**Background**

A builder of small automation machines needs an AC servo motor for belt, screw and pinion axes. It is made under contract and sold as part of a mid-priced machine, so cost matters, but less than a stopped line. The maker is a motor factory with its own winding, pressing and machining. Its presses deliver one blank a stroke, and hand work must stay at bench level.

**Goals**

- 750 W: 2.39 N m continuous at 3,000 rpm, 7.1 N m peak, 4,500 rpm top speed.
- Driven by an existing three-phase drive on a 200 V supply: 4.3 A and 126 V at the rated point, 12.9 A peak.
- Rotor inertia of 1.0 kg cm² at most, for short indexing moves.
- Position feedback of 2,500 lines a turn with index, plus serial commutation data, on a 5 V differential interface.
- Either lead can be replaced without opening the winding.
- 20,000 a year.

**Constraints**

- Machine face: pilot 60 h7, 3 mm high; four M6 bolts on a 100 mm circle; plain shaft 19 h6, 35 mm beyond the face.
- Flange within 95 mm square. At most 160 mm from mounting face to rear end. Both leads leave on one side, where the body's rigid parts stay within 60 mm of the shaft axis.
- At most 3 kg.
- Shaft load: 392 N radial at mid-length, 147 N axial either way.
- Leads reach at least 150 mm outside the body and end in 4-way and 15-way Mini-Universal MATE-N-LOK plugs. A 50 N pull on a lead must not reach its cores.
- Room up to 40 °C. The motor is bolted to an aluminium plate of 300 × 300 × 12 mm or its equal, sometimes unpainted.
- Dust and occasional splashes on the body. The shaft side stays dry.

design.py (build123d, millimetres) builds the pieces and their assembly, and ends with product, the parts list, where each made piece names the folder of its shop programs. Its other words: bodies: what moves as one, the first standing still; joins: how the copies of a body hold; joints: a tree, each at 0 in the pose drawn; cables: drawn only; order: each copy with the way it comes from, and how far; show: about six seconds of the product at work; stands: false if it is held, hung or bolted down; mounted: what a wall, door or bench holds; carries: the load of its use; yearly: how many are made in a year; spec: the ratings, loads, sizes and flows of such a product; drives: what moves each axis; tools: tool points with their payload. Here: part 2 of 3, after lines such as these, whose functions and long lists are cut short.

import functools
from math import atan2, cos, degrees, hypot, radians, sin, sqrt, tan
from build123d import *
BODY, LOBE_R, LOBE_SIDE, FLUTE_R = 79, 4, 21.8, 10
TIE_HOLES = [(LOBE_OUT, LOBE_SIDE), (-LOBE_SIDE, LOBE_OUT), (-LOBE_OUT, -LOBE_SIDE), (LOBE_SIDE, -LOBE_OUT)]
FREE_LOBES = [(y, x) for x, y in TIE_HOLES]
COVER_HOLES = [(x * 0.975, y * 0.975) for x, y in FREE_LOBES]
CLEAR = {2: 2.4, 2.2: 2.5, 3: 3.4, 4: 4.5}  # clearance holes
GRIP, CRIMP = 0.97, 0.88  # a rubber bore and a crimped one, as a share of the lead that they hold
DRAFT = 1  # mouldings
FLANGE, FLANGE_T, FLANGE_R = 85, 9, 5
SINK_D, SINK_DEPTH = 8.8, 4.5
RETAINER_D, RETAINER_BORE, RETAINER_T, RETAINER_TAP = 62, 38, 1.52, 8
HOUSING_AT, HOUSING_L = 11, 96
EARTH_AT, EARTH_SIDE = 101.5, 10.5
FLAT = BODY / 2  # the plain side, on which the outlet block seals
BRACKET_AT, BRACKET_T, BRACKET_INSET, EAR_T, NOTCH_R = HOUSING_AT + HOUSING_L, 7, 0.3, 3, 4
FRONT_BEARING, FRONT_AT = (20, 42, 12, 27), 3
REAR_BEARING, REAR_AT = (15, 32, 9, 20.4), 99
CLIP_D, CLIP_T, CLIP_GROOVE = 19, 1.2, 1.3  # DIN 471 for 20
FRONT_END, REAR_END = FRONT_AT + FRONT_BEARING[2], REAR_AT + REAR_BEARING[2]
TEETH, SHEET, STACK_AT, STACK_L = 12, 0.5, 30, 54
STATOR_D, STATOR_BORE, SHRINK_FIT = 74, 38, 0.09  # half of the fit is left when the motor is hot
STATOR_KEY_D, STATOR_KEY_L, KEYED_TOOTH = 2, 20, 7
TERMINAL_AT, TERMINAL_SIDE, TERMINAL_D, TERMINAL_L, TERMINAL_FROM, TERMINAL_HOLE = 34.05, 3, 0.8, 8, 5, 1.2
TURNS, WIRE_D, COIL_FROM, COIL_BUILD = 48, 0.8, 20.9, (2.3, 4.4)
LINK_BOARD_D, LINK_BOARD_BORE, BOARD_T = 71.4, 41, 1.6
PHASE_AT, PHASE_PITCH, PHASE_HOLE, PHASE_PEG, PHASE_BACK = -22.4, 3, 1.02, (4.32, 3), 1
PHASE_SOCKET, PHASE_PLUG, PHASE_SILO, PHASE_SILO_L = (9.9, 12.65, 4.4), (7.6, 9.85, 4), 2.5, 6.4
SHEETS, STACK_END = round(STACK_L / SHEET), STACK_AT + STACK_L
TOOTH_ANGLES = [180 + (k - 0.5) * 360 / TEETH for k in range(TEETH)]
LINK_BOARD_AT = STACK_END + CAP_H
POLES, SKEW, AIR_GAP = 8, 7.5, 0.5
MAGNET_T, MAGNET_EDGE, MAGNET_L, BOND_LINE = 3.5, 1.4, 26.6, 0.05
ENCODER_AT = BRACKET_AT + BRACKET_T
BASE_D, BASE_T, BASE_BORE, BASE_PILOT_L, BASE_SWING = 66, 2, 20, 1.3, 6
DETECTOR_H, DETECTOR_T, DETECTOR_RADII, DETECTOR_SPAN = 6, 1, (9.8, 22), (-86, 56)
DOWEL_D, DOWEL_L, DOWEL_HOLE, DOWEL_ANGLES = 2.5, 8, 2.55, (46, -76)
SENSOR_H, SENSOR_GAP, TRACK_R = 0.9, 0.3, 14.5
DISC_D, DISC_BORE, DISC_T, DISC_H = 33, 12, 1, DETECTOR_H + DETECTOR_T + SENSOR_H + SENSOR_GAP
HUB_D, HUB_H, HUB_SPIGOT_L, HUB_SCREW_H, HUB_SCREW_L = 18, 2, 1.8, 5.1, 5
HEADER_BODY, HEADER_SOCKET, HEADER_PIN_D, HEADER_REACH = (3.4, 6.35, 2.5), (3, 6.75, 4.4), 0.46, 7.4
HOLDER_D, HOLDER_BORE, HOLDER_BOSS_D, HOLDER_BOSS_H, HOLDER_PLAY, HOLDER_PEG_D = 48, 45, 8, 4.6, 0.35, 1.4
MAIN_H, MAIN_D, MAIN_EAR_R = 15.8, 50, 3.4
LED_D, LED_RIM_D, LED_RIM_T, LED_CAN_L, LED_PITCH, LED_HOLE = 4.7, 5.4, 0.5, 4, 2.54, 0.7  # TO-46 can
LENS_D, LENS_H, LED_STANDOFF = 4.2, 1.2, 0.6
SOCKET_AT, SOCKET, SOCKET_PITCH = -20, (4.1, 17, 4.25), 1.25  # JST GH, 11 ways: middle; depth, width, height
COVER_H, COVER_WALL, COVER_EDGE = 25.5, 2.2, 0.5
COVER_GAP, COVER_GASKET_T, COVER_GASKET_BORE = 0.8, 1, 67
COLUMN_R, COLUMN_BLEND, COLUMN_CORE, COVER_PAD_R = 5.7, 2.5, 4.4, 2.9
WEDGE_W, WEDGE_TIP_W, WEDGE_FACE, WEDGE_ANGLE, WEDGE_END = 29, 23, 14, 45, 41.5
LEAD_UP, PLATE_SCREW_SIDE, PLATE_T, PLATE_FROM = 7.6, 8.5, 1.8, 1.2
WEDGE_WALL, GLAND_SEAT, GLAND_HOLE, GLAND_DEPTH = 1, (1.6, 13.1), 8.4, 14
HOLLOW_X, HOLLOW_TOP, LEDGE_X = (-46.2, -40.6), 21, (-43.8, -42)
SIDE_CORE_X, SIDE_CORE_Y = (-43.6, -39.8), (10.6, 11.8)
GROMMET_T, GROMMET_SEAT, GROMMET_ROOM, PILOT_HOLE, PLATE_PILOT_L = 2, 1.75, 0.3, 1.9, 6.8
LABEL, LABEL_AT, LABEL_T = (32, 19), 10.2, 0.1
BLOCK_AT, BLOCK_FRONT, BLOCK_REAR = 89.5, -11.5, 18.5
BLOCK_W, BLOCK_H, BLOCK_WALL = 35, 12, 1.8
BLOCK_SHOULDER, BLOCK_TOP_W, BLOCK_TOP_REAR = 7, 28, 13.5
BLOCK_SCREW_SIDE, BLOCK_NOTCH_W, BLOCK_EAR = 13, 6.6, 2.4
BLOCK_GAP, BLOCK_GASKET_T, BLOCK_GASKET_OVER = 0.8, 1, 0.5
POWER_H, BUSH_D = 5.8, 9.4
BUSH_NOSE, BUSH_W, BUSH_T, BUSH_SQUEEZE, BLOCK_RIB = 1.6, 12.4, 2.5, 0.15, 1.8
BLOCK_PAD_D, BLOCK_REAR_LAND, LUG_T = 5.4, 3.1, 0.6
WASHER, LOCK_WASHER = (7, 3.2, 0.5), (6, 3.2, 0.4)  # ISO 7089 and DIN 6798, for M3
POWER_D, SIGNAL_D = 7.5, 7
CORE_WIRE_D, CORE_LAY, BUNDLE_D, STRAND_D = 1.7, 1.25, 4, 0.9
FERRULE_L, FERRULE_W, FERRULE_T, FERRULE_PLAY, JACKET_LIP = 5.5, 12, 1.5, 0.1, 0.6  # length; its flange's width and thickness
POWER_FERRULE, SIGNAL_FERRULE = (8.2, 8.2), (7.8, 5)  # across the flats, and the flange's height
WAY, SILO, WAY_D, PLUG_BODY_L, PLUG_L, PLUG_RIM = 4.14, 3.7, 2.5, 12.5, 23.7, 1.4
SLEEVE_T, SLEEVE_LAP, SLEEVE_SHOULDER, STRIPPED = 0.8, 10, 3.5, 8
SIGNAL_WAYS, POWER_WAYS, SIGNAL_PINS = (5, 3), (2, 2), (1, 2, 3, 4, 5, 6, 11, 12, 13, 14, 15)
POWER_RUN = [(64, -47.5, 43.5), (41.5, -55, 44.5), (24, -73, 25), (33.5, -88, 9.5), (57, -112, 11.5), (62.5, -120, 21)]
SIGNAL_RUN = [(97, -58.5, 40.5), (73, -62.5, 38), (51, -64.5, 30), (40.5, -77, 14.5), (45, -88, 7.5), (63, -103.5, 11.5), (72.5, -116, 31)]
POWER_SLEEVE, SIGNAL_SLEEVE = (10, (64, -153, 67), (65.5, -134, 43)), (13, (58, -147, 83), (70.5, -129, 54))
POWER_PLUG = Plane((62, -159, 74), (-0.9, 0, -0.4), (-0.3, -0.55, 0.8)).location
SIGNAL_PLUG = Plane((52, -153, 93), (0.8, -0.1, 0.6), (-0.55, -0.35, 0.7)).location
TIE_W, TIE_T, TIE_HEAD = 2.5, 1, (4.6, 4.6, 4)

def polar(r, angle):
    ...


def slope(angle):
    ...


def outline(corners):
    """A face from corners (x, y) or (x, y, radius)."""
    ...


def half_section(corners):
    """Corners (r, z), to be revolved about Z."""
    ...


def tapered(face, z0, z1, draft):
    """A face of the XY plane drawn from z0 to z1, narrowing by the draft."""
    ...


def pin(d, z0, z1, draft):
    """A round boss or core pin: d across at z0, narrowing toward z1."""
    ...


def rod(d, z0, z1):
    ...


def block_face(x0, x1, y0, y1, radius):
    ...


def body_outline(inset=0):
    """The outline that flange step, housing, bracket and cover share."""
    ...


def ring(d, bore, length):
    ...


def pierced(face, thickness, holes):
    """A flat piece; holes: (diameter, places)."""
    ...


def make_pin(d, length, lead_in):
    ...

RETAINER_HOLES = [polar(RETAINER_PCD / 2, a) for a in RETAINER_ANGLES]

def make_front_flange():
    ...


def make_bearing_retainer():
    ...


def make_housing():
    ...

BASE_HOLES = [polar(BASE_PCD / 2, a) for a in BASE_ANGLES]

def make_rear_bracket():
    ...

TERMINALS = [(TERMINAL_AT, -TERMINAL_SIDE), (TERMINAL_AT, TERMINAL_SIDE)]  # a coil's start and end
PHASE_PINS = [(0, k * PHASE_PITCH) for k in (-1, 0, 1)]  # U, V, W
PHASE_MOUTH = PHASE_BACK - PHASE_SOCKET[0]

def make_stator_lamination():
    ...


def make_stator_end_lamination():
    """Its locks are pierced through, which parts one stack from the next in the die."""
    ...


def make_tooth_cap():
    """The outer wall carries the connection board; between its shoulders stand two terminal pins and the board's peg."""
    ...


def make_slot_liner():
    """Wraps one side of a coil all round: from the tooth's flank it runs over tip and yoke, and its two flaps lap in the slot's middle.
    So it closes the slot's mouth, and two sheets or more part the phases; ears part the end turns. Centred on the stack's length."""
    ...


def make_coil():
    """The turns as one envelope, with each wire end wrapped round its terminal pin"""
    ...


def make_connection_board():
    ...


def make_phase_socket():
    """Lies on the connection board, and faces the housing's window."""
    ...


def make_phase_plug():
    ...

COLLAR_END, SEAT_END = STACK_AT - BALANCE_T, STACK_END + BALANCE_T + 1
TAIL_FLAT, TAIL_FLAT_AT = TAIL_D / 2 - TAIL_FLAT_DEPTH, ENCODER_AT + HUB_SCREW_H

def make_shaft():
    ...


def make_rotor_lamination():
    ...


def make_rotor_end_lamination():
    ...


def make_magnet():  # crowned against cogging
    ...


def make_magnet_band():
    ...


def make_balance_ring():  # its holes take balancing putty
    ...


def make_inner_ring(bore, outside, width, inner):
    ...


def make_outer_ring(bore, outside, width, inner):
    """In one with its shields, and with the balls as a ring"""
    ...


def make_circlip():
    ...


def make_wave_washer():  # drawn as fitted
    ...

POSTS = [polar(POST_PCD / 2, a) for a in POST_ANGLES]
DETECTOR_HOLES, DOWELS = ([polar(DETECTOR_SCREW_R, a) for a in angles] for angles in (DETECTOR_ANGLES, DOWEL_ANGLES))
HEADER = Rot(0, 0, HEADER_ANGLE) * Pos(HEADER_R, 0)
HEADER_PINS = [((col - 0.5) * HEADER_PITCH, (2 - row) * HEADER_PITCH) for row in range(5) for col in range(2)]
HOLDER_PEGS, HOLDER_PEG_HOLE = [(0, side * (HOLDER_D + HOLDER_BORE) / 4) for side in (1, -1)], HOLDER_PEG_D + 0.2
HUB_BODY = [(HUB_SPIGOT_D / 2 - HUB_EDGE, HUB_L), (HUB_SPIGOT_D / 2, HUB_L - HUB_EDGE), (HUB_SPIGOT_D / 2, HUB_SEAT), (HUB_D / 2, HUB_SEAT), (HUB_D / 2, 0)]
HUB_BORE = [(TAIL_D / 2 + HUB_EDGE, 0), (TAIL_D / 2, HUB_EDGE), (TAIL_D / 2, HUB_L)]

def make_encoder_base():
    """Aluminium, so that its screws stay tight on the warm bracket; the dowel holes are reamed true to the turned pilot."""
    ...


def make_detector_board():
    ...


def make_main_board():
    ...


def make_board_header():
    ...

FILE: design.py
def make_header_socket():
    """Hangs under the main board."""
    with BuildPart() as socket:
        Box(*HEADER_SOCKET, align=(Align.CENTER, Align.CENTER, Align.MAX))
        with Locations(*HEADER_PINS):
            add(rod(HEADER_PIN_D, 0, BOARD_T + 0.8))
            add(rod(HEADER_PIN_D - 0.02, -HEADER_SOCKET[2], -0.6), mode=Mode.SUBTRACT)
    return socket.part


def make_disc_hub():
    """Slides on the shaft's tail to set the sensor's gap; its set screw bears on the tail's flat."""
    with BuildPart() as hub:
        revolve(half_section([*HUB_BODY, *HUB_BORE]), Axis.Z)
        with Locations(Plane.YZ.shift_origin((0, 0, HUB_SCREW_H - HUB_H))):
            add(rod(3, 0, HUB_D), mode=Mode.SUBTRACT)
    return hub.part


def make_code_disc():
    return ring(DISC_D, DISC_BORE, DISC_T)


def led_seat():
    """The can's rim lies on the shoulder, which aims the beam square to the disc."""
    shoulder = -LED_STANDOFF - LED_RIM_T
    return [pin(LED_RIM_D + 0.3, 0, shoulder, 2 * DRAFT), pin(LED_D + 0.2, shoulder, -HOLDER_BOSS_H, DRAFT * 0.6)]


def make_light_holder():
    """Dust ring round the disc, with an arm that holds the light source; z = 0 under the main board."""
    drop = BASE_T + HOLDER_PLAY - MAIN_H
    lean = -drop * slope(DRAFT * 0.6)
    with BuildPart() as holder:
        revolve(half_section([(HOLDER_BORE / 2 - lean, 0), (HOLDER_D / 2 + lean, 0), (HOLDER_D / 2, drop), (HOLDER_BORE / 2, drop)]), Axis.Z)
        add(tapered(block_face(TRACK_R, HOLDER_D / 2 - 0.4, -HOLDER_BOSS_D / 2 + 0.5, HOLDER_BOSS_D / 2 - 0.5, 0.5), 0, -2, DRAFT))
        with Locations((TRACK_R, 0)):
            add(pin(HOLDER_BOSS_D, 0, -HOLDER_BOSS_H, DRAFT))
            add(led_seat(), mode=Mode.SUBTRACT)
        with Locations(*HOLDER_PEGS):
            add(pin(HOLDER_PEG_D, 0, BOARD_T - 0.2, 2 * DRAFT))
    return holder.part


def make_light_source():
    """A point source in a metal can, at the focus of the collimating lens that closes it."""
    radius = (LENS_D ** 2 / 4 + LENS_H ** 2) / (2 * LENS_H)
    with BuildPart() as led:
        with BuildSketch(Plane.XZ):
            with BuildLine():
                Polyline((0, LED_CAN_L + LENS_H), (0, 0), (LED_RIM_D / 2, 0), (LED_RIM_D / 2, LED_RIM_T), (LED_D / 2, LED_RIM_T), (LED_D / 2, LED_CAN_L), (LENS_D / 2, LED_CAN_L))
                RadiusArc((LENS_D / 2, LED_CAN_L), (0, LED_CAN_L + LENS_H), -radius)
            make_face()
        revolve(axis=Axis.Z)
        with GridLocations(LED_PITCH, 0, 2, 1):
            add(rod(0.45, 0, -LED_STANDOFF - BOARD_T - 1))
    return led.part


def board_plug_face(grow):
    """The plug's section, with its key rib."""
    w, low, high = SOCKET[1] / 2 - 1.2 + grow, 0.6 - grow, SOCKET[2] - 1.1 + grow
    return Plane.YZ * outline([(-w, low), (w, low), (w, high), (3 + grow, high), (3 + grow, high + 0.5), (-3 - grow, high + 0.5), (-3 - grow, high), (-w, high)])


def make_board_socket():
    with BuildPart() as socket:
        Box(*SOCKET, align=(Align.CENTER, Align.CENTER, Align.MIN))
        extrude(Pos(SOCKET[0] / 2 - 1, 0) * board_plug_face(0), SOCKET[0], dir=(-1, 0, 0), mode=Mode.SUBTRACT)
    return socket.part


def make_board_plug():
    with BuildPart() as plug:
        extrude(Pos(SOCKET[0] / 2 - 1, 0) * board_plug_face(0.02), 5.7, dir=(-1, 0, 0))
    return plug.part


# ---------------------------------------------------------------- encoder cover (z = 0 on the bracket's rear face)

COVER_INSET = 0.1
WEDGE_FOOT = Vector(COVER_INSET - BODY / 2, 0, COVER_GAP)
WEDGE_UP = Vector(-cos(radians(WEDGE_ANGLE)), 0, sin(radians(WEDGE_ANGLE)))
WEDGE_APEX, WEDGE_ROOT = WEDGE_FOOT + WEDGE_UP * WEDGE_FACE, WEDGE_FOOT.X + COVER_WALL - 0.1
WEDGE_PLANE = Plane(WEDGE_FOOT + WEDGE_UP * LEAD_UP, x_dir=WEDGE_UP, z_dir=(-WEDGE_UP.Z, 0, WEDGE_UP.X))  # z: the way the lead leaves
PLATE_HOLES = [(0, PLATE_SCREW_SIDE), (0, -PLATE_SCREW_SIDE)]


def wedge_half_width(x):
    return WEDGE_W / 2 - (WEDGE_W - WEDGE_TIP_W) / 2 * (WEDGE_FOOT.X + 1 - x) / (WEDGE_FOOT.X - WEDGE_APEX.X + 2)


def wedge_of(section):
    """Corners (x, z), between the wedge's two flanks."""
    flank = [(WEDGE_ROOT + 2, WEDGE_W / 2), *[(x, wedge_half_width(x)) for x in (WEDGE_FOOT.X + 1, WEDGE_APEX.X - 1)]]
    with BuildPart() as wedge:
        extrude(Plane.XZ * outline(section), WEDGE_W, both=True)
        add(tapered(outline([*flank, *[(x, -y) for x, y in flank[::-1]]]), 0, COVER_H + 1, DRAFT), mode=Mode.INTERSECT)
    return wedge.part


def gland_corners(inset, low=GLAND_SEAT[0]):
    """The grommet's seat in the wedge's face."""
    flank = [(up - LEAD_UP, wedge_half_width((WEDGE_FOOT + WEDGE_UP * up).X) - WEDGE_WALL - inset, 1 - inset) for up in (low + inset, GLAND_SEAT[1] - inset)]
    return [*flank, *[(x, -y, r) for x, y, r in flank[::-1]]]


@functools.cache
def wedge_hollow():
    """Cored through the wedge's face, outside the cover's wall, whose rim runs on unbroken: the grommet's seat; a room between the ribs
    for the plate's screws, which fits the ferrule's flange and has a ledge behind it; and a blind core beside each rib."""
    (front, back), wide, lean = HOLLOW_X, FERRULE_W / 2 + FERRULE_PLAY, HOLLOW_TOP * slope(DRAFT * 0.6)
    rise = (COVER_H - WEDGE_APEX.Z) / (-WEDGE_END - WEDGE_APEX.X)
    with BuildPart() as seat:
        add(WEDGE_PLANE * tapered(outline(gland_corners(0, -LEAD_UP)), 0, -GROMMET_SEAT, 2 * DRAFT))
        split(bisect_by=Plane.YZ.offset(WEDGE_FOOT.X), keep=Keep.BOTTOM)
    with BuildPart() as ledges:
        add([tapered(block_face(*LEDGE_X, side * (GLAND_HOLE / 2 + 0.1), side * PLATE_SCREW_SIDE, 0.4), HOLLOW_TOP, 0, DRAFT * 0.6) for side in (1, -1)])
        split(bisect_by=WEDGE_PLANE.offset(-GROMMET_SEAT - FERRULE_T), keep=Keep.BOTTOM)
    with BuildPart() as cores:
        add(tapered(block_face(front - lean / 2, back, -wide - lean / 2, wide + lean / 2, 0.3), COVER_GAP, HOLLOW_TOP, DRAFT * 0.6))
        add([tapered(block_face(*SIDE_CORE_X, *[side * y for y in SIDE_CORE_Y], 0.4), HOLLOW_TOP, COVER_GAP, -DRAFT * 0.6) for side in (1, -1)])
        split(bisect_by=Plane((front, 0, WEDGE_APEX.Z + 1.5), z_dir=(-rise, 0, 1)), keep=Keep.BOTTOM)
        add(ledges.part, mode=Mode.SUBTRACT)
    return [seat.part, *cores.solids()]


@functools.cache
def cover_room():
    """The hollow with its eight cored columns."""
    roof = COVER_H - COVER_WALL
    with BuildSketch() as rim:
        add(body_outline(COVER_INSET + COVER_WALL))
        with Locations(*TIE_HOLES):
            Circle(COLUMN_R, mode=Mode.SUBTRACT)
        with Locations(*COVER_HOLES):
            Circle(COLUMN_R - 0.8, mode=Mode.SUBTRACT)
        fillet(rim.vertices(), COLUMN_BLEND)
    return [tapered(rim.face(), COVER_GAP, roof, DRAFT),
            *[Pos(x, y) * pin(COLUMN_CORE, COVER_GAP, roof, DRAFT) for x, y in TIE_HOLES],
            *[Pos(x, y) * pin(COLUMN_CORE - 0.1, 0, COVER_H, DRAFT) for x, y in COVER_HOLES]]


@functools.cache
def cover_moulding():
    with BuildPart() as cover:
        add(tapered(body_outline(COVER_INSET), COVER_GAP, COVER_H, DRAFT))
        fillet(cover.edges().group_by(Axis.Z)[-1], COVER_EDGE)
        add(wedge_of([(WEDGE_FOOT.X, COVER_GAP), (WEDGE_APEX.X, WEDGE_APEX.Z), (-WEDGE_END, COVER_H), (WEDGE_ROOT, COVER_H), (WEDGE_ROOT, COVER_GAP)]))
        with Locations(*COVER_HOLES):  # pads limit the gasket's squeeze
            add(pin(2 * COVER_PAD_R, COVER_GAP, 0, 5 * DRAFT))
        add([*cover_room(), *wedge_hollow()], mode=Mode.SUBTRACT)
    return cover.part


def make_encoder_cover():
    """The lead's hole clears the ferrule's barrel, and the board plug passes it endways."""
    with BuildPart() as cover:
        add(cover_moulding())
        with Locations(WEDGE_PLANE.offset(-GROMMET_SEAT)):
            add(rod(GLAND_HOLE, 0, -GLAND_DEPTH), mode=Mode.SUBTRACT)
            with Locations(*PLATE_HOLES):
                add(rod(PILOT_HOLE, 0, -PLATE_PILOT_L), mode=Mode.SUBTRACT)
    return cover.part


def make_lead_grommet():  # the plate squeezes it on its seat and round the lead
    return pierced(outline(gland_corners(GROMMET_ROOM)), GROMMET_T, [(SIGNAL_D * GRIP, [(0, 0)]), (CLEAR[2.2], PLATE_HOLES)])


def cover_gasket_outline():
    with BuildSketch() as sketch:
        add(body_outline(COVER_INSET + 0.3))
        with Locations(*FREE_LOBES, *TIE_HOLES):
            Circle(LOBE_R + 0.3, mode=Mode.SUBTRACT)
    return sketch.face()


def make_cover_gasket():
    return pierced(cover_gasket_outline(), COVER_GASKET_T, [(COVER_GASKET_BORE, [(0, 0)])])


def plate_holes():
    return [pin(SIGNAL_D + 0.4, 0, PLATE_T, DRAFT), *[Pos(x, y) * pin(CLEAR[2.2], 0, PLATE_T, DRAFT) for x, y in PLATE_HOLES]]


def make_lead_plate():
    with BuildPart() as plate:
        flank = [(PLATE_FROM - LEAD_UP, WEDGE_W / 2 - 0.5, 0.8), (WEDGE_FACE - LEAD_UP, WEDGE_TIP_W / 2, 0.8)]
        add(tapered(outline([*flank, *[(x, -y, r) for x, y, r in flank[::-1]]]), 0, PLATE_T, 2 * DRAFT))
        add(plate_holes(), mode=Mode.SUBTRACT)
    return plate.part


def label_corners():
    return [(x * LABEL[0] / 2, y * LABEL[1] / 2, 1) for x, y in ((-1, -1), (1, -1), (1, 1), (-1, 1))]


def make_rating_label():
    with BuildPart() as label:
        extrude(outline(label_corners()), LABEL_T, dir=(0, 0, 1))
    return label.part


# ---------------------------------------------------------------- power outlet

BLOCK_HOLES = [(0, BLOCK_SCREW_SIDE), (0, -BLOCK_SCREW_SIDE)]
BLOCK_MOUTH = Plane((BLOCK_FRONT, 0, POWER_H), x_dir=(0, 1, 0), z_dir=(-1, 0, 0))
# From the front: wall, bush, rib, the ferrule's flange, rib
BUSH_AT, BUSH_L = BLOCK_FRONT + BUSH_NOSE, BUSH_T + BUSH_NOSE - 0.2
FERRULE_AT = BUSH_AT + BUSH_T + BLOCK_RIB + FERRULE_PLAY
GLAND_END = FERRULE_AT + FERRULE_T + FERRULE_PLAY + BLOCK_RIB


def block_hull(inset):
    """The block's outside, or with an inset its inside: drafted walls, and bevels at both sides and the rear."""
    with BuildPart() as hull:
        lean, back = BLOCK_SHOULDER * slope(2 * DRAFT), BLOCK_REAR - (BLOCK_REAR_LAND - inset if inset else 0)
        for z, front, rear, half in ((0, BLOCK_FRONT, back, BLOCK_W / 2),
                                     (BLOCK_SHOULDER - inset * 0.35, BLOCK_FRONT + lean, back - lean, BLOCK_W / 2 - lean),
                                     (BLOCK_H - inset, BLOCK_FRONT + BLOCK_H * slope(2 * DRAFT), BLOCK_TOP_REAR + inset * 0.6, BLOCK_TOP_W / 2 + inset * 0.5)):
            with BuildSketch(Plane.XY.offset(z)):
                add(block_face(front + inset, rear - inset, inset - half, half - inset, 0.6))
        loft(ruled=True)
    return hull.part


def notch_face(side, grow):
    radius = BLOCK_NOTCH_W / 2 + grow
    with BuildSketch() as sketch:
        with Locations((0, side * (BLOCK_SCREW_SIDE + 5))):
            SlotCenterToCenter(10, 2 * radius, rotation=90)
    return sketch.face()


def arch(d):
    """A notch across the block: round about the lead, and open to the rim."""
    lean = POWER_H * slope(DRAFT)
    with BuildSketch() as sketch:
        with BuildLine():
            Polyline((-d / 2, POWER_H), (-d / 2 - lean, 0), (d / 2 + lean, 0), (d / 2, POWER_H))
            ThreePointArc((d / 2, POWER_H), (0, POWER_H + d / 2), (-d / 2, POWER_H))
        make_face()
    return sketch.face()


@functools.cache
def block_room():
    """The finished lead is laid in from the rim. Two ribs shut in its ferrule's flange against pull, push and twist."""
    roof, draft = BLOCK_H - BLOCK_WALL, DRAFT * 0.6
    lean, way = roof * slope(draft), POWER_FERRULE[0] / 2 + 0.5
    wide, rear = FERRULE_W / 2 + FERRULE_PLAY + lean, FERRULE_AT + FERRULE_T + FERRULE_PLAY / 2 + lean
    with BuildPart() as room:
        add(block_hull(BLOCK_WALL))
        add([tapered(notch_face(side, BLOCK_WALL + 0.3), BLOCK_H, 0, DRAFT) for side in (1, -1)], mode=Mode.SUBTRACT)
        add(tapered(block_face(BLOCK_FRONT - 2, GLAND_END + lean, -wide - BLOCK_WALL - 0.2, wide + BLOCK_WALL + 0.2, 0.5), BLOCK_H, 0, draft), mode=Mode.SUBTRACT)
        add(tapered(block_face(GLAND_END - BLOCK_RIB - lean, GLAND_END + lean, -BLOCK_SCREW_SIDE, BLOCK_SCREW_SIDE, 0.5), BLOCK_H, 0, draft), mode=Mode.SUBTRACT)
        add(tapered(block_face(BUSH_AT, BUSH_AT + BUSH_T, -BUSH_W / 2, BUSH_W / 2, 0.3), 0, POWER_H + BUSH_D / 2 + 0.1, draft))
        add(tapered(block_face(FERRULE_AT - FERRULE_PLAY / 2 - lean, rear, -wide, wide, 0.1), 0, roof, draft))
        add(tapered(block_face(FERRULE_AT + 0.5, GLAND_END + 1, -way - lean, way + lean, 0.3), 0, roof, draft))
        extrude(Plane.YZ.offset(BUSH_AT + 1) * arch(POWER_D + 0.3), FERRULE_AT - BUSH_AT, dir=(1, 0, 0))
        extrude(Plane.YZ.offset(BLOCK_FRONT - 1) * arch(BUSH_D), BUSH_NOSE + 2, dir=(1, 0, 0))
        add(block_hull(0), mode=Mode.INTERSECT)
    return [room.part, *[Pos(x, y) * pin(CLEAR[3] + 0.1, -BLOCK_GAP, BLOCK_EAR, DRAFT) for x, y in BLOCK_HOLES]]


def make_outlet_block():
    with BuildPart() as block:
        add(block_hull(0))
        add([tapered(notch_face(side, 0.1), BLOCK_H, BLOCK_EAR, DRAFT) for side in (1, -1)], mode=Mode.SUBTRACT)
        with Locations(*BLOCK_HOLES):  # pads limit the gasket's squeeze
            add(pin(BLOCK_PAD_D + 0.15, 0, -BLOCK_GAP, 5 * DRAFT))
        add(block_room(), mode=Mode.SUBTRACT)
    return block.part


def make_lead_bush():
    """Its nose fills the notch in the block's front wall, its flange is shut in behind that wall, and its foot presses on the gasket.
    z = 0 is the flange's back; the lead runs along z."""
    half, top = BUSH_W / 2 + BUSH_SQUEEZE, POWER_H + BUSH_D / 2 + 0.1 + BUSH_SQUEEZE
    with BuildPart() as bush:
        extrude(block_face(-half, half, 0, top, 0.4), BUSH_T, dir=(0, 0, 1))
        extrude(arch(BUSH_D + BUSH_SQUEEZE), BUSH_L, dir=(0, 0, 1))
        with Locations((0, POWER_H)):
            add(rod(POWER_D * GRIP, 0, BUSH_L), mode=Mode.SUBTRACT)
    return bush.part


def make_ferrule(d, across, flange_h):
    """Crimped to a hexagon, so deep that it sinks a waist into the jacket and grips the cores through it; z = 0 is the flange's outer face."""
    with BuildPart() as ferrule:
        with BuildSketch():
            RectangleRounded(FERRULE_W, flange_h, 0.5)
        extrude(amount=-FERRULE_T)
        with BuildSketch() as barrel:
            RegularPolygon(across / 2, 6, major_radius=False)
            fillet(barrel.vertices(), 2.5)
        extrude(amount=-FERRULE_L)
        add(rod(d * CRIMP, 0, -FERRULE_L), mode=Mode.SUBTRACT)
    return ferrule.part

def outlet_gasket_corners():
    """Its outline, and its window."""
    x0, x1, y = BLOCK_FRONT - BLOCK_GASKET_OVER, BLOCK_REAR + BLOCK_GASKET_OVER, BLOCK_W / 2 + BLOCK_GASKET_OVER
    web, step, neck = 3.2, BLOCK_NOTCH_W / 2 + BLOCK_WALL + 0.4, BLOCK_SCREW_SIDE - 5.2
    window = [(GLAND_END, neck), (step, neck), (step, y - web), (BLOCK_REAR - BLOCK_REAR_LAND, y - web)]
    return [(x0, -y, 1), (x1, -y, 1), (x1, y, 1), (x0, y, 1)], [(*p, 1) for p in window] + [(px, -py, 1) for px, py in window[::-1]]


def make_outlet_gasket():
    rim, window = outlet_gasket_corners()
    with BuildPart() as gasket:
        add(pierced(outline(rim), BLOCK_GASKET_T, [(BLOCK_PAD_D + 0.5, BLOCK_HOLES)]))
        extrude(outline(window), BLOCK_GASKET_T, dir=(0, 0, 1), mode=Mode.SUBTRACT)
    return gasket.part


LUG_TURN, LUG_REACH = 270, 6.5


def make_earth_lug():
    with BuildPart() as lug:
        with BuildSketch():
            Circle(2.75)
            Rectangle(LUG_REACH, 2.4, align=(Align.MIN, Align.CENTER))
            Circle(1.6, mode=Mode.SUBTRACT)
        extrude(amount=LUG_T)
        with BuildSketch(Plane.YZ.offset(LUG_REACH)):
            with Locations((0, 1.5)):
                Circle(1.4)
                Circle(CORE_WIRE_D / 2, mode=Mode.SUBTRACT)
        extrude(amount=-3)
    return lug.part


# ---------------------------------------------------------------- plugs, sleeves, ties and screws

def ways(cols, rows):
    return [((col - (cols - 1) / 2) * WAY, ((rows - 1) / 2 - row) * WAY) for col in range(cols) for row in range(rows)]


def make_plug(cols, rows):
    side = (rows * WAY + PLUG_RIM) / 2
    with BuildPart() as plug:
        with BuildSketch():
            RectangleRounded(cols * WAY + PLUG_RIM, 2 * side, 0.8)
        extrude(amount=PLUG_BODY_L)
        with BuildSketch(Plane.XY.offset(PLUG_BODY_L)):
            for k, way in enumerate(ways(cols, rows)):
                with Locations(way):
                    RectangleRounded(SILO, SILO, 1.4 if k % 4 == 0 else 0.4)  # rounded silos key it
        extrude(amount=PLUG_L - PLUG_BODY_L)
        with Locations(*ways(cols, rows)):
            add(rod(WAY_D, 0, PLUG_L), mode=Mode.SUBTRACT)
        # rocking latch
        latch = [(0, 10.8), (2.2, 10.8), (3, 4), (4.6, 4), (3.6, 12), (3.4, 20.5), (2.6, 21.5), (1.2, 19.5), (1.2, 18.8), (2.2, 18.8), (2.2, 12.3), (0, 12.3)]
        extrude(Plane.YZ * outline([(side + y, z) for y, z in latch]), 2.2, both=True)
        # a low rib guards it on each side
        guard = outline([(side - 1.2, SLEEVE_LAP + 0.8), (side + 1.4, SLEEVE_LAP + 0.8), (side + 1.4, PLUG_BODY_L + 3), (side - 1.2, PLUG_BODY_L + 5)])
        for x in (-3.4, 3.4):
            extrude(Plane.YZ.offset(x) * guard, 0.4, both=True)
    return plug.part


def make_contact():
    with BuildPart() as contact:
        revolve(half_section([(0.8, 0), (WAY_D / 2, 0), (WAY_D / 2, 10), (0.7, 11), (0.7, 17), (0.3, 18), (0, 18), (0, 5), (0.8, 5)]), Axis.Z)
    return contact.part


def tail_of(sleeve):
    return (Vector(sleeve[1]) - Vector(sleeve[2])).normalized()


def lead_path(start, heading, straight, run, sleeve):
    """Straight out of the outlet, through the points of its run, and straight into the sleeve."""
    bend, end, tail = start + heading * straight, Vector(sleeve[2]), tail_of(sleeve)
    with BuildLine() as path:
        Line(start, bend)
        Spline(bend, *run, end, tangents=(heading, tail))
        Line(end, Vector(sleeve[1]) - tail * STRIPPED)
    return path.wire()


def make_lead(d, bore, path):
    """The jacket, extruded tight on the cores, which are listed under cables; its ferrule has pressed a waist into it."""
    path = Pos(-(path @ 0)) * path
    start = Plane(path @ 0, z_dir=path % 0)
    with BuildPart() as lead:
        with BuildSketch(start):
            Circle(d / 2)
            Circle(bore / 2 + 0.05, mode=Mode.SUBTRACT)
        sweep(path=path)
        with Locations(start.offset(JACKET_LIP)):
            add(ring(d + 1, d * CRIMP + 0.05, FERRULE_L), mode=Mode.SUBTRACT)
    return lead.part


def make_sleeve(cols, rows, plug, lead_d, d, neck, end):
    """Shrunk over the plug's back, the bared cores and the jacket."""
    neck, end = ((plug.inverse() * Pos(*point)).position for point in (neck, end))
    way = (neck - end).normalized()
    mouth = Plane(neck, x_dir=Vector(0, 1, 0).cross(way), z_dir=way)
    with BuildPart() as sleeve:
        for wall, mode in ((SLEEVE_T, Mode.ADD), (0, Mode.SUBTRACT)):
            for z in (SLEEVE_LAP, -1 - wall):
                with BuildSketch(Plane.XY.offset(z)):
                    RectangleRounded(cols * WAY + PLUG_RIM + 2 * wall, rows * WAY + PLUG_RIM + 2 * wall, 0.8 + wall)
            across = d - 2 * (SLEEVE_T - wall)
            with BuildSketch(Plane.XY.offset(-SLEEVE_SHOULDER - wall)):
                RectangleRounded(max((cols - 1.5) * WAY + 2 * wall, across), across, 3 + wall)
            for back in (0, (neck - end).length if wall else STRIPPED):
                with BuildSketch(mouth.offset(-back)):
                    RectangleRounded(across, across, across / 2 - 0.2)
            loft(ruled=True, mode=mode)
        add(mouth * rod(lead_d * GRIP, 1 - STRIPPED, -(neck - end).length), mode=Mode.SUBTRACT)
    return sleeve.part


def make_cable_tie(d0, d1, apart):
    """Drawn round two leads, the first on the origin and the second along x."""
    lean = degrees(atan2((d0 - d1) / 2, sqrt(apart ** 2 - (d0 - d1) ** 2 / 4)))
    with BuildPart() as tie:
        with BuildSketch():
            for grow, mode in ((TIE_T, Mode.ADD), (0, Mode.SUBTRACT)):
                r0, r1 = d0 / 2 + grow, d1 / 2 + grow
                (x0, y0), (x1, y1) = polar(r0, 90 - lean), polar(r1, 90 - lean)
                with BuildLine():
                    ThreePointArc((x0, y0), (-r0, 0), (x0, -y0))
                    Line((x0, -y0), (apart + x1, -y1))
                    ThreePointArc((apart + x1, -y1), (apart + r1, 0), (apart + x1, y1))
                    Line((apart + x1, y1), (x0, y0))
                make_face(mode=mode)
        extrude(amount=TIE_W / 2, both=True)
        with Locations((apart + d1 / 2 + TIE_HEAD[0] / 2 + 0.2, 0)):
            Box(*TIE_HEAD)
    return tie.part


def make_screw(d, length, head_d, head_h, key=0):
    """A cap screw with a socket for that key, or a pan head with a cross recess."""
    crown = 0.35 if key else head_h * 0.55
    with BuildPart() as screw:
        revolve(half_section([(0, -length), (d * 0.38, -length), (d / 2, d * 0.12 - length), (d / 2, 0), (head_d / 2, 0), (head_d / 2, head_h, crown), (0, head_h)]), Axis.Z)
        with BuildSketch(Plane.XY.offset(head_h)):
            if key:
                RegularPolygon(key / 2, 6, major_radius=False)
            else:
                Rectangle(head_d * 0.52, d * 0.22)
                Rectangle(d * 0.22, head_d * 0.52)
        extrude(amount=-head_h * 0.55, mode=Mode.SUBTRACT)
    return screw.part


def make_set_screw(d, length, key):
    """Flat point; z = 0 is its socket's end."""
    with BuildPart() as screw:
        revolve(half_section([(0, -length), (d * 0.38, -length), (d / 2, d * 0.12 - length), (d / 2, 0), (0, 0)]), Axis.Z)
        with BuildSketch():
            RegularPolygon(key / 2, 6, major_radius=False)
        extrude(amount=-d * 0.65, mode=Mode.SUBTRACT)
    return screw.part


# ---------------------------------------------------------------- places

MOTOR = Pos(0, 0, FLANGE / 2) * Plane.YZ.location
FLIP = Rot(180, 0, 0)


def at(station, x=0, y=0, turn=0):
    return MOTOR * Pos(x, y, station) * Rot(0, 0, turn)


def beside(station, out, y=0):
    """On the leads' side of the body, z pointing away from it."""
    return MOTOR * Plane((-out, y, station), x_dir=(0, 0, 1), z_dir=(-1, 0, 0)).location


def core_place(row, k):
    """Sheet k of a row, counted from the row's outer end."""
    return at(STACK_END - k * SHEET, turn=ROTOR_TURN + SKEW) * FLIP if row else at(STACK_AT + k * SHEET, turn=ROTOR_TURN)


ROTOR_TURN = 180  # the hub's set screw faces the gap between two posts
HUB = at(ENCODER_AT + HUB_H, turn=ROTOR_TURN + SKEW / 2)
HUB_SCREW = HUB * Pos(TAIL_FLAT + HUB_SCREW_L, 0, HUB_SCREW_H - HUB_H) * Rot(0, 90, 0)
PHASE_PLACE = at(LINK_BOARD_AT + BOARD_T, PHASE_AT)
BLOCK = beside(BLOCK_AT, FLAT + BLOCK_GAP)
MOUTH = BLOCK * BLOCK_MOUTH.location
WEDGE = at(ENCODER_AT) * WEDGE_PLANE.location
LUG = beside(EARTH_AT, FLAT, EARTH_SIDE) * Rot(0, 0, LUG_TURN)
MAIN_TOP = ENCODER_AT + MAIN_H + BOARD_T
LABEL_PLACE = at(ENCODER_AT + COVER_GAP, 0, BODY / 2 - COVER_INSET) * Rot(DRAFT - 90, 0, 0) * Pos(0, -LABEL_AT)

JACKET_END, JACKET_IN = FERRULE_AT + FERRULE_L + JACKET_LIP, GROMMET_SEAT + FERRULE_L + JACKET_LIP  # where the jackets end inside the outlets
POWER_PATH = lead_path((BLOCK * Pos(JACKET_END, 0, POWER_H)).position, Vector(-1, 0, 0), JACKET_END - BLOCK_FRONT + 1.5, POWER_RUN, POWER_SLEEVE)
SIGNAL_PATH = lead_path((WEDGE * Pos(0, 0, -JACKET_IN)).position, Plane(WEDGE).z_dir, JACKET_IN + PLATE_T + 0.5, SIGNAL_RUN, SIGNAL_SLEEVE)


def tie_round(first, second, point):
    """Frame and span of a tie round two paths, beside that point."""
    a = first.closest_points(Vector(point))[0]
    b = second.closest_points(a)[0]
    across, way = (b - a).normalized(), first.tangent_at(a) + second.tangent_at(b)
    return Plane(a, x_dir=across, z_dir=way - across * across.dot(way)).location, (b - a).length


LOW_TIE, LOW_SPAN = tie_round(SIGNAL_PATH, POWER_PATH, (43, -85.5, 8))
HIGH_TIE, HIGH_SPAN = tie_round(SIGNAL_PATH, POWER_PATH, Vector(SIGNAL_SLEEVE[2]) + tail_of(SIGNAL_SLEEVE) * 16)

if __name__ == "__main__":
    stator_sheet, rotor_sheet, cap, liner, coil = make_stator_lamination(), make_rotor_lamination(), make_tooth_cap(), make_slot_liner(), make_coil()
    stator_end, rotor_end, terminal = make_stator_end_lamination(), make_rotor_end_lamination(), make_pin(TERMINAL_D, TERMINAL_L, 0.25)
    magnet, balance_ring, contact, dowel = make_magnet(), make_balance_ring(), make_contact(), make_pin(DOWEL_D, DOWEL_L, 0.3)
    flange_screw, bracket_screw, cover_screw = make_screw(4, 16, 7, 4, 3), make_screw(4, 12, 7, 4, 3), make_screw(3, 30, 5.6, 2.4)
    pan_screw, detector_screw, board_screw = make_screw(3, 8, 5.6, 2.4), make_screw(2, 4, 4, 1.6), make_screw(2, 6, 4, 1.6)
    assembly = Compound(children=[
        at(0) * make_front_flange(),  # Front flange-1
        at(HOUSING_AT) * make_housing(),  # Housing-1
        at(BRACKET_AT) * make_rear_bracket(),  # Rear bracket-1
        *[at(SINK_DEPTH, x, y) * FLIP * flange_screw for x, y in TIE_HOLES],  # Flange screw
        *[at(BRACKET_AT + EAR_T, x, y) * bracket_screw for x, y in TIE_HOLES],  # Bracket screw
        *[at(STACK_AT + k * SHEET, turn=a) * stator_sheet for a in TOOTH_ANGLES for k in range(SHEETS - 1)],  # Stator lamination
        *[at(STACK_END - SHEET, turn=a) * stator_end for a in TOOTH_ANGLES],  # Stator end lamination
        at(STACK_AT + SHEET, *polar(STATOR_D / 2, TOOTH_ANGLES[KEYED_TOOTH])) * make_pin(STATOR_KEY_D, STATOR_KEY_L, 0.3),  # Stator key-1
        *[place * cap for a in TOOTH_ANGLES for place in (at(STACK_AT, turn=a) * FLIP, at(STACK_END, turn=a))],  # Tooth cap
        *[at(STACK_END + TERMINAL_FROM, turn=a) * Pos(x, y) * terminal for a in TOOTH_ANGLES for x, y in TERMINALS],  # Terminal pin
        *[at(STACK_AT + STACK_L / 2, turn=a) * Rot(turn, 0, 0) * liner for a in TOOTH_ANGLES for turn in (0, 180)],  # Slot liner
        *[at(STACK_AT, turn=a) * coil for a in TOOTH_ANGLES],  # Coil
        at(LINK_BOARD_AT) * make_connection_board(),  # Connection board-1
        PHASE_PLACE * make_phase_socket(),  # Phase socket-1
        PHASE_PLACE * make_phase_plug(),  # Phase plug-1
        at(0, turn=ROTOR_TURN + SKEW / 2) * make_shaft(),  # Shaft-1
        *[core_place(row, k) * rotor_sheet for row in range(2) for k in range(SHEETS // 2 - 1)],  # Rotor lamination
        *[core_place(row, SHEETS // 2 - 1) * rotor_end for row in range(2)],  # Rotor end lamination
        *[at(STACK_AT + row * (STACK_L - MAGNET_L), turn=row * SKEW + k * 360 / POLES) * magnet for row in range(2) for k in range(POLES)],  # Magnet
        at(COLLAR_END) * make_magnet_band(),  # Magnet band-1
        *[at(station) * balance_ring for station in (COLLAR_END, STACK_END)],  # Balance ring
        at(FRONT_AT) * make_inner_ring(*FRONT_BEARING),  # Front bearing inner ring-1
        at(FRONT_AT) * make_outer_ring(*FRONT_BEARING),  # Front bearing outer ring-1
        at(REAR_AT) * make_inner_ring(*REAR_BEARING),  # Rear bearing inner ring-1
        at(REAR_AT) * make_outer_ring(*REAR_BEARING),  # Rear bearing outer ring-1
        at(FRONT_AT - CLIP_T) * make_circlip(),  # Circlip-1
        at(FRONT_END) * make_bearing_retainer(),  # Bearing retainer-1
        *[at(FRONT_END + RETAINER_T, x, y) * pan_screw for x, y in RETAINER_HOLES],  # Retainer screw
        at(REAR_END) * make_wave_washer(),  # Wave washer-1
        at(ENCODER_AT) * make_encoder_base(),  # Encoder base-1
        *[at(ENCODER_AT, x, y) * dowel for x, y in DOWELS],  # Detector dowel
        *[at(ENCODER_AT + BASE_T, x, y) * ring(*WASHER) for x, y in BASE_HOLES],  # Base washer
        *[at(ENCODER_AT + BASE_T + WASHER[2], x, y) * pan_screw for x, y in BASE_HOLES],  # Base screw
        at(ENCODER_AT + DETECTOR_H) * make_detector_board(),  # Detector board-1
        at(ENCODER_AT + DETECTOR_H + DETECTOR_T) * HEADER * make_board_header(),  # Board header-1
        *[at(ENCODER_AT + DETECTOR_H + DETECTOR_T, x, y) * detector_screw for x, y in DETECTOR_HOLES],  # Detector screw
        HUB * make_disc_hub(),  # Disc hub-1
        at(ENCODER_AT + DISC_H) * make_code_disc(),  # Code disc-1
        HUB_SCREW * make_set_screw(3, HUB_SCREW_L, 1.5),  # Hub screw-1
        at(ENCODER_AT + MAIN_H) * make_light_holder(),  # Light holder-1
        at(ENCODER_AT + MAIN_H - LED_STANDOFF, TRACK_R, turn=90) * FLIP * make_light_source(),  # Light source-1
        at(ENCODER_AT + MAIN_H) * make_main_board(),  # Main board-1
        *[at(MAIN_TOP, x, y) * board_screw for x, y in POSTS],  # Board screw
        at(ENCODER_AT + MAIN_H) * HEADER * make_header_socket(),  # Header socket-1
        at(MAIN_TOP, SOCKET_AT) * make_board_socket(),  # Board socket-1
        at(MAIN_TOP, SOCKET_AT) * make_board_plug(),  # Board plug-1
        at(ENCODER_AT) * make_cover_gasket(),  # Cover gasket-1
        at(ENCODER_AT) * make_encoder_cover(),  # Encoder cover-1
        *[at(ENCODER_AT + COVER_H, x, y) * cover_screw for x, y in COVER_HOLES],  # Cover screw
        WEDGE * Pos(0, 0, -GROMMET_SEAT) * make_lead_grommet(),  # Lead grommet-1
        WEDGE * Pos(0, 0, -GROMMET_SEAT) * Rot(0, 0, 90) * make_ferrule(SIGNAL_D, *SIGNAL_FERRULE),  # Screen ferrule-1
        WEDGE * make_lead_plate(),  # Lead plate-1
        *[WEDGE * Pos(x, y, PLATE_T) * make_screw(2.2, 9.5, 4.2, 1.8) for x, y in PLATE_HOLES],  # Plate screw
        LABEL_PLACE * make_rating_label(),  # Rating label-1
        LUG * make_earth_lug(),  # Earth lug-1
        LUG * Pos(0, 0, LUG_T) * ring(*LOCK_WASHER),  # Earth washer-1
        LUG * Pos(0, 0, LUG_T + LOCK_WASHER[2]) * make_screw(3, 5, 5.6, 2.4),  # Earth screw-1
        beside(BLOCK_AT, FLAT) * make_outlet_gasket(),  # Outlet gasket-1
        BLOCK * make_outlet_block(),  # Outlet block-1
        *[BLOCK * Pos(x, y, BLOCK_EAR) * pan_screw for x, y in BLOCK_HOLES],  # Block screw
        MOUTH * Pos(0, POWER_H, -BUSH_NOSE - BUSH_T) * Rot(0, 0, 180) * make_lead_bush(),  # Lead bush-1
        MOUTH * Pos(0, 0, BLOCK_FRONT - FERRULE_AT) * make_ferrule(POWER_D, *POWER_FERRULE),  # Lead ferrule-1
        POWER_PLUG * make_plug(*POWER_WAYS),  # Power plug-1
        SIGNAL_PLUG * make_plug(*SIGNAL_WAYS),  # Encoder plug-1
        *[POWER_PLUG * Pos(x, y, 1) * contact for x, y in ways(*POWER_WAYS)],  # Power contact
        *[SIGNAL_PLUG * Pos(*ways(*SIGNAL_WAYS)[k - 1], 1) * contact for k in SIGNAL_PINS],  # Encoder contact
        Pos(POWER_PATH @ 0) * make_lead(POWER_D, 2 * CORE_LAY + CORE_WIRE_D, POWER_PATH),  # Power lead-1
        Pos(SIGNAL_PATH @ 0) * make_lead(SIGNAL_D, BUNDLE_D, SIGNAL_PATH),  # Encoder lead-1
        POWER_PLUG * make_sleeve(*POWER_WAYS, POWER_PLUG, POWER_D, *POWER_SLEEVE),  # Power sleeve-1
        SIGNAL_PLUG * make_sleeve(*SIGNAL_WAYS, SIGNAL_PLUG, SIGNAL_D, *SIGNAL_SLEEVE),  # Encoder sleeve-1
        LOW_TIE * make_cable_tie(SIGNAL_D, POWER_D, LOW_SPAN),  # Lead tie-1
        HIGH_TIE * make_cable_tie(SIGNAL_SLEEVE[0], POWER_SLEEVE[0], HIGH_SPAN),  # Sleeve tie-1
    ])


# ---------------------------------------------------------------- the product

def copies(name, count):
    return [f"{name}-{k + 1}" for k in range(count)]


def put(names, way=None, travel=20, **words):
    return {"put": [names] if isinstance(names, str) else names, **({"from": list(way), "travel": travel} if way else {}), **words}


def way_of(place, local=(0, 0, 1)):
    return [round(v, 4) for v in (place * Pos(*local)).position - place.position]


def via(place, point, heading):
    """A cable's point and direction, given in the frame of that place."""
    return ["frame", [round(v, 2) for v in (place * Pos(*point)).position], way_of(place, Vector(heading).normalized())]


def inside(path, lay=(0, 0), twist=0):
    """Stations of a core along a jacket; lay is its place in the section, up and outward at the start, and twists along the way."""
    stations, up = [], Vector(0, 0, 1)
    for k in range(25):
        point, heading = path @ (k / 24), path % (k / 24)
        up = (up - heading * up.dot(heading)).normalized()
        off = (up * lay[0] + up.cross(heading) * lay[1]).rotate(Axis((0, 0, 0), heading), twist * k / 24)
        stations.append(["frame", [round(v, 2) for v in point + off], [round(v, 3) for v in heading]])
    return stations


def power_core(number, colour, start, lay):
    """From its start inside the motor, through the jacket, to the pin of that number."""
    end = via(POWER_PLUG, (*ways(*POWER_WAYS)[number - 1], 1), (0, 0, 1))
    return {"d": CORE_WIRE_D, "finish": f"{colour} plastic", "through": [*start, *inside(POWER_PATH, lay, 180), end]}


REAR, FRONT, SIDE = (1, 0, 0), (-1, 0, 0), (0, -1, 0)


def stacks(name, count, sheets):
    """Each stack's sheets, with its end sheet last."""
    plain = copies(f"{name} lamination", count * (sheets - 1))
    return [[*plain[k * (sheets - 1):(k + 1) * (sheets - 1)], f"{name} end lamination-{k + 1}"] for k in range(count)]


STACKS, ROWS = stacks("Stator", TEETH, SHEETS), stacks("Rotor", 2, SHEETS // 2)
CORE, MAGNETS, COILS = [*ROWS[0], *ROWS[1]], copies("Magnet", 2 * POLES), copies("Coil", TEETH)
CAPS, LINERS, PINS = ([copies(name, 2 * TEETH)[2 * k:2 * k + 2] for k in range(TEETH)] for name in ("Tooth cap", "Slot liner", "Terminal pin"))
POWER_PINS, ENCODER_PINS = copies("Power contact", 4), copies("Encoder contact", len(SIGNAL_PINS))
SIGNAL_CORES = inside(SIGNAL_PATH)


def phase_start(k):
    """From the back of the phase plug, which lies in the housing's window."""
    return [via(PHASE_PLACE, (PHASE_MOUTH - PHASE_PLUG[0], PHASE_PINS[k][1], PHASE_SOCKET[2] / 2), (-1, 0, 0))]


def earth_start():
    """From the lug through a loop inside the outlet block: 38 long against the phases' 12, it is the last core to go taut."""
    low, high, near, far, turn = 0.7, POWER_H + CORE_LAY, JACKET_END + 5.2, JACKET_END + 13.3, -7
    return [via(LUG, (LUG_REACH - 2, 0, 1.5), (1, 0, 0)), via(BLOCK, (far, turn, low), (0, -1, 0)),
            via(BLOCK, ((near + far) / 2, turn - 5.2, (low + high) / 2), (near - far, 0, high - low)),
            via(BLOCK, (near, turn, high), (0, 1, 0)), via(BLOCK, (near, -5.2, high), (0, 1, 0))]


def board_strand(k):
    """From way k of the board plug through a fold beside the dust ring, whose slack lets the cover be lifted off."""
    y, r, back, level, place = (k - (len(SIGNAL_PINS) - 1) / 2) * SOCKET_PITCH, 3.2 * STRAND_D, SOCKET_AT - 4.65, MAIN_H + BOARD_T + 1.9, at(ENCODER_AT)
    return [via(place, (back, y, level), (-1, 0, 0)), via(place, (back - r, y, level - r), (0, 0, -1)), via(place, (back - r, 0.8 * y, 7), (0, 0, -1)),
            via(place, (back - 2 * r, 0.7 * y, 7 - r), (-1, 0, 0)), via(place, (back - 3 * r, 0.6 * y, 7), (0, 0, 1)),
            via(place, (back - 3 * r, 0.4 * y, 10.5), (0, 0, 1)), via(place, (back - 4 * r, 0.25 * y, 10.5 + r), (-1, 0, 0)), SIGNAL_CORES[0]]


def plug_strand(number):
    """From the jacket's end through the sleeve's neck to the pin of that number."""
    x, y = ways(*SIGNAL_WAYS)[number - 1]
    return [SIGNAL_CORES[-1], via(SIGNAL_PLUG, (x / 2, y / 2, -7), (0, 0, 1)), via(SIGNAL_PLUG, (x, y, 1), (0, 0, 1))]


def made(folder, material, finish, **words):
    return {"folder": folder, "material": material, "finish": finish, **words}


def bought(name, material, finish, grams, **words):
    return {"bought": name, "material": material, "finish": finish, "grams": grams, **words}


RESIN, BLACK = "PBT-GF30 V0", "#3a3b38 plastic"

product = {
    "name": "AC servo motor 750 W",
    "yearly": 20000,
    "pieces": {
        "Front flange": made("front_flange", "aluminium A380", "aluminium"),
        "Housing": made("housing", "aluminium 6063-T6", "anodised aluminium"),
        "Rear bracket": made("rear_bracket", "aluminium A380", "aluminium"),
        "Flange screw": {"bought": "ISO4762 M4x16", "finish": "blackened steel"},
        "Bracket screw": {"bought": "ISO4762 M4x12", "finish": "blackened steel"},
        "Stator lamination": made("stator_lamination", "electrical steel M400-50A", "steel"),
        "Stator end lamination": made("stator_end_lamination", "electrical steel M400-50A", "steel"),
        "Stator key": {"bought": f"ISO2338 {STATOR_KEY_D}x{STATOR_KEY_L}"},
        "Tooth cap": made("tooth_cap", RESIN, "#e6e0c8 plastic"),
        "Terminal pin": bought(f"coil former terminal pin {TERMINAL_D} x {TERMINAL_L}, tinned, with a knurled foot", "phosphor bronze", "tin", 0.035),
        "Slot liner": bought("creased polyester laminate slot insulation 0.25, class F, cut 59 long with ears", "PET", "white plastic", 0.87, flexible=True),
        "Coil": bought(f"enamelled copper winding wire {WIRE_D} mm grade 2 class F, {TURNS} turns", "copper", "copper", 31),
        "Connection board": made("connection_board", "FR4", "green plastic"),
        "Phase socket": bought("high-temperature right-angle header, Micro-Fit 3.0 pattern, gold contacts, 3 ways, 600 V 8.5 A, 125 C", "PA6", "black plastic", 0.8),
        "Phase plug": bought("high-temperature latching plug, Micro-Fit 3.0 pattern, gold contacts for 0.75 mm2, 3 ways, 600 V 8.5 A, 125 C", "PA6", "black plastic", 0.7),
        "Shaft": made("shaft", "steel C45", "steel"),
        "Rotor lamination": made("rotor_lamination", "electrical steel M400-50A", "steel"),
        "Rotor end lamination": made("rotor_end_lamination", "electrical steel M400-50A", "steel"),
        "Magnet": bought("NdFeB N48UH arc magnet 11.4 x 3.5 x 26.6, nickel plated, half of them north outward", "NdFeB", "nickel", 6.5),
        "Magnet band": bought("aramid twine in epoxy, wound 0.2 thick", "aramid twine", "#c9a62e plastic", 1.8, flexible=True),
        "Balance ring": made("balance_ring", "aluminium 5052-H32", "aluminium"),
        "Front bearing inner ring": {"bought": "BEARING 6004", "grams": 20},
        "Front bearing outer ring": {"bought": "BEARING 6004", "grams": 49},
        "Rear bearing inner ring": {"bought": "BEARING 6002", "grams": 9},
        "Rear bearing outer ring": {"bought": "BEARING 6002", "grams": 21},
        "Circlip": bought("circlip DIN 471 20 x 1.2", "spring steel", "blackened steel", 1.3, flexible=True),
        "Bearing retainer": made("bearing_retainer", "galvanised steel DX51D", "zinc steel"),
        "Retainer screw": {"bought": "ISO7045 M3x8"},
        "Wave washer": bought("wave spring washer 31.4 x 26.5 x 0.4, 2.9 high, 48 N at 2", "spring steel", "blackened steel", 0.7, flexible=True),
        "Encoder base": made("encoder_base", "aluminium A380", "aluminium"),
        "Detector dowel": {"bought": f"ISO2338 {DOWEL_D}x{DOWEL_L}"},
        "Base washer": {"bought": "ISO7089 M3"},
        "Base screw": {"bought": "ISO7045 M3x8"},
        "Detector board": made("detector_board", "FR4", "green plastic"),
        "Board header": bought("pin header 2 x 5, 1.27 pitch, pins 7.4 high, 1 A", "brass", "black plastic", 0.2),
        "Header socket": bought("female header 2 x 5, 1.27 pitch, 4.4 high, 1 A, brass contacts", "brass", "black plastic", 0.2),
        "Detector screw": {"bought": "ISO7045 M2x4"},
        "Disc hub": made("disc_hub", "aluminium 6061-T6", "aluminium"),
        "Code disc": bought("glass code disc 33 x 12 x 1, 2500 lines, index, 8-pole commutation tracks and centring ring, chrome side to the sensor", "glass", "clear", 1.9),
        "Hub screw": {"bought": f"ISO4026 M3x{HUB_SCREW_L}"},
        "Light holder": made("light_holder", RESIN, BLACK),
        "Light source": bought("collimated encoder LED, 460 nm point source in a TO-46 can with glass lens, beam 4 wide and parallel within 1 degree, 50 mA, 125 C",
                               "glass", "clear", 0.3),
        "Main board": made("main_board", "FR4", "green plastic"),
        "Board screw": {"bought": "ISO7045 M2x6"},
        "Board socket": bought("JST GH socket SM11B-GHS-TB, 11 ways, 1 A", "PA6", "#efe9d6 plastic", 0.4),
        "Board plug": bought("JST GH plug GHR-11V-S, 11 ways, 1 A", "PA6", "white plastic", 0.3),
        "Cover gasket": made("cover_gasket", "rubber NBR", "#b3a352 rubber"),
        "Encoder cover": made("encoder_cover", RESIN, BLACK),
        "Cover screw": {"bought": "ISO7045 M3x30", "finish": "blackened steel"},
        "Lead grommet": made("lead_grommet", "rubber NBR", "black rubber"),
        "Screen ferrule": bought("flanged hexagon crimp ferrule, strain relief clamp for 7 cable", "brass", "brass", 1.5),
        "Lead plate": made("lead_plate", RESIN, BLACK),
        "Plate screw": {"bought": "TAPPING 2.2x9.5", "finish": "blackened steel"},
        "Rating label": made("rating_label", "PET", "white plastic"),
        "Earth lug": bought("ring terminal M3 for 0.75 mm2", "copper", "tin", 0.25),
        "Earth washer": bought("serrated lock washer DIN 6798 A 3.2", "spring steel", "zinc steel", 0.05),
        "Earth screw": {"bought": "ISO7045 M3x5"},
        "Outlet gasket": made("outlet_gasket", "rubber NBR", "#b3a352 rubber"),
        "Outlet block": made("outlet_block", RESIN, BLACK),
        "Block screw": {"bought": "ISO7045 M3x8", "finish": "blackened steel"},
        "Lead bush": made("lead_bush", "rubber NBR", "black rubber"),
        "Lead ferrule": bought("flanged hexagon crimp ferrule, strain relief clamp for 7.5 cable", "brass", "brass", 1.6),
        "Power plug": bought("Mini-Universal MATE-N-LOK plug 172167-1, 4 ways, 600 V 9 A", "PA6", "#e4dcaa plastic", 1.5),
        "Encoder plug": bought("Mini-Universal MATE-N-LOK plug 172171-1, 15 ways", "PA6", "#e4dcaa plastic", 5),
        "Power contact": bought("crimp pin contact 170360-1 for 0.75 mm2", "brass", "tin", 0.2),
        "Encoder contact": bought("crimp pin contact 170359-1 for 0.2 mm2", "brass", "tin", 0.2),
        "Power lead": bought("cable with 125 C cross-linked polyolefin jacket and ETFE cores for 150 C, 4 x 0.75 mm2, 300 V, 7.5 thick, 200 long", "rubber", "#3a3b38 rubber", 17, flexible=True),
        "Encoder lead": bought("screened cable with 80 C PVC jacket and ETFE cores for 150 C, 5 x 2 x 0.14 mm2, 30 V, 7 thick, 225 long", "PVC", "#3a3b38 rubber", 14, flexible=True),

        "Power sleeve": bought("adhesive-lined heat-shrink sleeve 16/4, 50 long", "rubber", "#3a3b38 rubber", 1.7),
        "Encoder sleeve": bought("adhesive-lined heat-shrink sleeve 24/6, 60 long", "rubber", "#3a3b38 rubber", 3),
        "Lead tie": bought("cable tie 2.5 x 100", "PA6", "black plastic", 0.2, flexible=True),
        "Sleeve tie": bought("cable tie 2.5 x 100", "PA6", "black plastic", 0.2, flexible=True),
    },
    "bodies": {
        "frame": ["Front flange-1"],
        "rotor": ["Shaft-1", *CORE, *MAGNETS, "Magnet band-1", *copies("Balance ring", 2), "Front bearing inner ring-1", "Rear bearing inner ring-1",
                  "Circlip-1", "Disc hub-1", "Code disc-1", "Hub screw-1"],
    },
    # Every machine screw but the earth screw is set with thread locker, which also seals the through threads in housing and bracket.
    # The housing's two end faces get a film of liquid gasket. Neither is drawn
    "joins": [
        # the die presses each sheet's interlocks into the sheet before, and delivers whole stacks
        *[[a, b, "press"] for stack in (*STACKS, *ROWS) for a, b in zip(stack, stack[1:])],
        *[[STACKS[k - 1][SHEETS // 2], STACKS[k][SHEETS // 2], "weld"] for k in range(TEETH)],
        *[[stack[0], "Housing-1", "glue"] for stack in STACKS],
        # impregnating varnish bonds caps, liners, coils, the connection board and the key
        [STACKS[KEYED_TOOTH][STATOR_KEY_L], "Stator key-1", "glue"], *[[caps[1], "Connection board-1", "glue"] for caps in CAPS],
        *[[cap, end, "glue"] for stack, caps in zip(STACKS, CAPS) for cap, end in zip(caps, (stack[0], stack[-1]))],
        *[[coil, piece, "glue"] for coil, caps, liners in zip(COILS, CAPS, LINERS) for piece in (*caps, *liners)],
        *[[terminal, piece, how] for coil, caps, pins in zip(COILS, CAPS, PINS) for terminal in pins
          for piece, how in ((caps[1], "press"), (coil, "solder"), ("Connection board-1", "solder"))],
        ["Phase socket-1", "Connection board-1", "solder"], ["Phase plug-1", "Phase socket-1", "snap"],
        # the press fit centres the core, and its key carries the torque
        *[[sheet, "Shaft-1", "press"] for sheet in CORE],
        # each magnet is bonded with epoxy to all the sheets under it, and to the balance ring at its end; its own pull only seats it
        *[[magnet, ROWS[k // POLES][SHEETS // 4], "magnet"] for k, magnet in enumerate(MAGNETS)],
        *[[magnet, f"Balance ring-{k // POLES + 1}", "glue"] for k, magnet in enumerate(MAGNETS)],
        # the band is wound wet, and bonds to every magnet as well as to the rings
        *[["Magnet band-1", end, "glue"] for end in copies("Balance ring", 2)],
        ["Balance ring-1", ROWS[0][0], "glue"], ["Balance ring-2", ROWS[1][0], "glue"],
        ["Front bearing inner ring-1", "Shaft-1", "press"], ["Rear bearing inner ring-1", "Shaft-1", "press"], ["Circlip-1", "Shaft-1", "snap"],
        ["Code disc-1", "Disc hub-1", "glue"], *[[dowel, "Encoder base-1", "press"] for dowel in copies("Detector dowel", 2)],
        ["Board header-1", "Detector board-1", "solder"], ["Header socket-1", "Main board-1", "solder"],
        ["Light source-1", "Main board-1", "solder"], ["Board socket-1", "Main board-1", "solder"], ["Light holder-1", "Main board-1", "glue"],
        ["Rating label-1", "Encoder cover-1", "glue"],
        # the header sits in spring contacts, and the board plug has a latch; both come apart by hand
        ["Board header-1", "Header socket-1", "press"], ["Board plug-1", "Board socket-1", "press"],
        # each contact is crimped on its core, and locks in the plug by two lances
        *[[contact, "Power plug-1", "press"] for contact in POWER_PINS], *[[contact, "Encoder plug-1", "press"] for contact in ENCODER_PINS],
        # the sleeves are shrunk on by heat
        ["Power sleeve-1", "Power plug-1", "press"], ["Encoder sleeve-1", "Encoder plug-1", "press"],
        ["Power sleeve-1", "Power lead-1", "press"], ["Encoder sleeve-1", "Encoder lead-1", "press"],
        ["Lead ferrule-1", "Power lead-1", "crimp"], ["Lead bush-1", "Power lead-1", "press"],
        ["Screen ferrule-1", "Encoder lead-1", "crimp"], ["Lead grommet-1", "Encoder lead-1", "press"],
        ["Lead tie-1", "Power lead-1", "tie"], ["Lead tie-1", "Encoder lead-1", "tie"], ["Sleeve tie-1", "Power sleeve-1", "tie"], ["Sleeve tie-1", "Encoder sleeve-1", "tie"],
    ],
    "joints": [{"name": "shaft", "type": "hinge", "on": "frame", "moves": "rotor", "at": [0, 0, FLANGE / 2], "axis": [1, 0, 0]}],
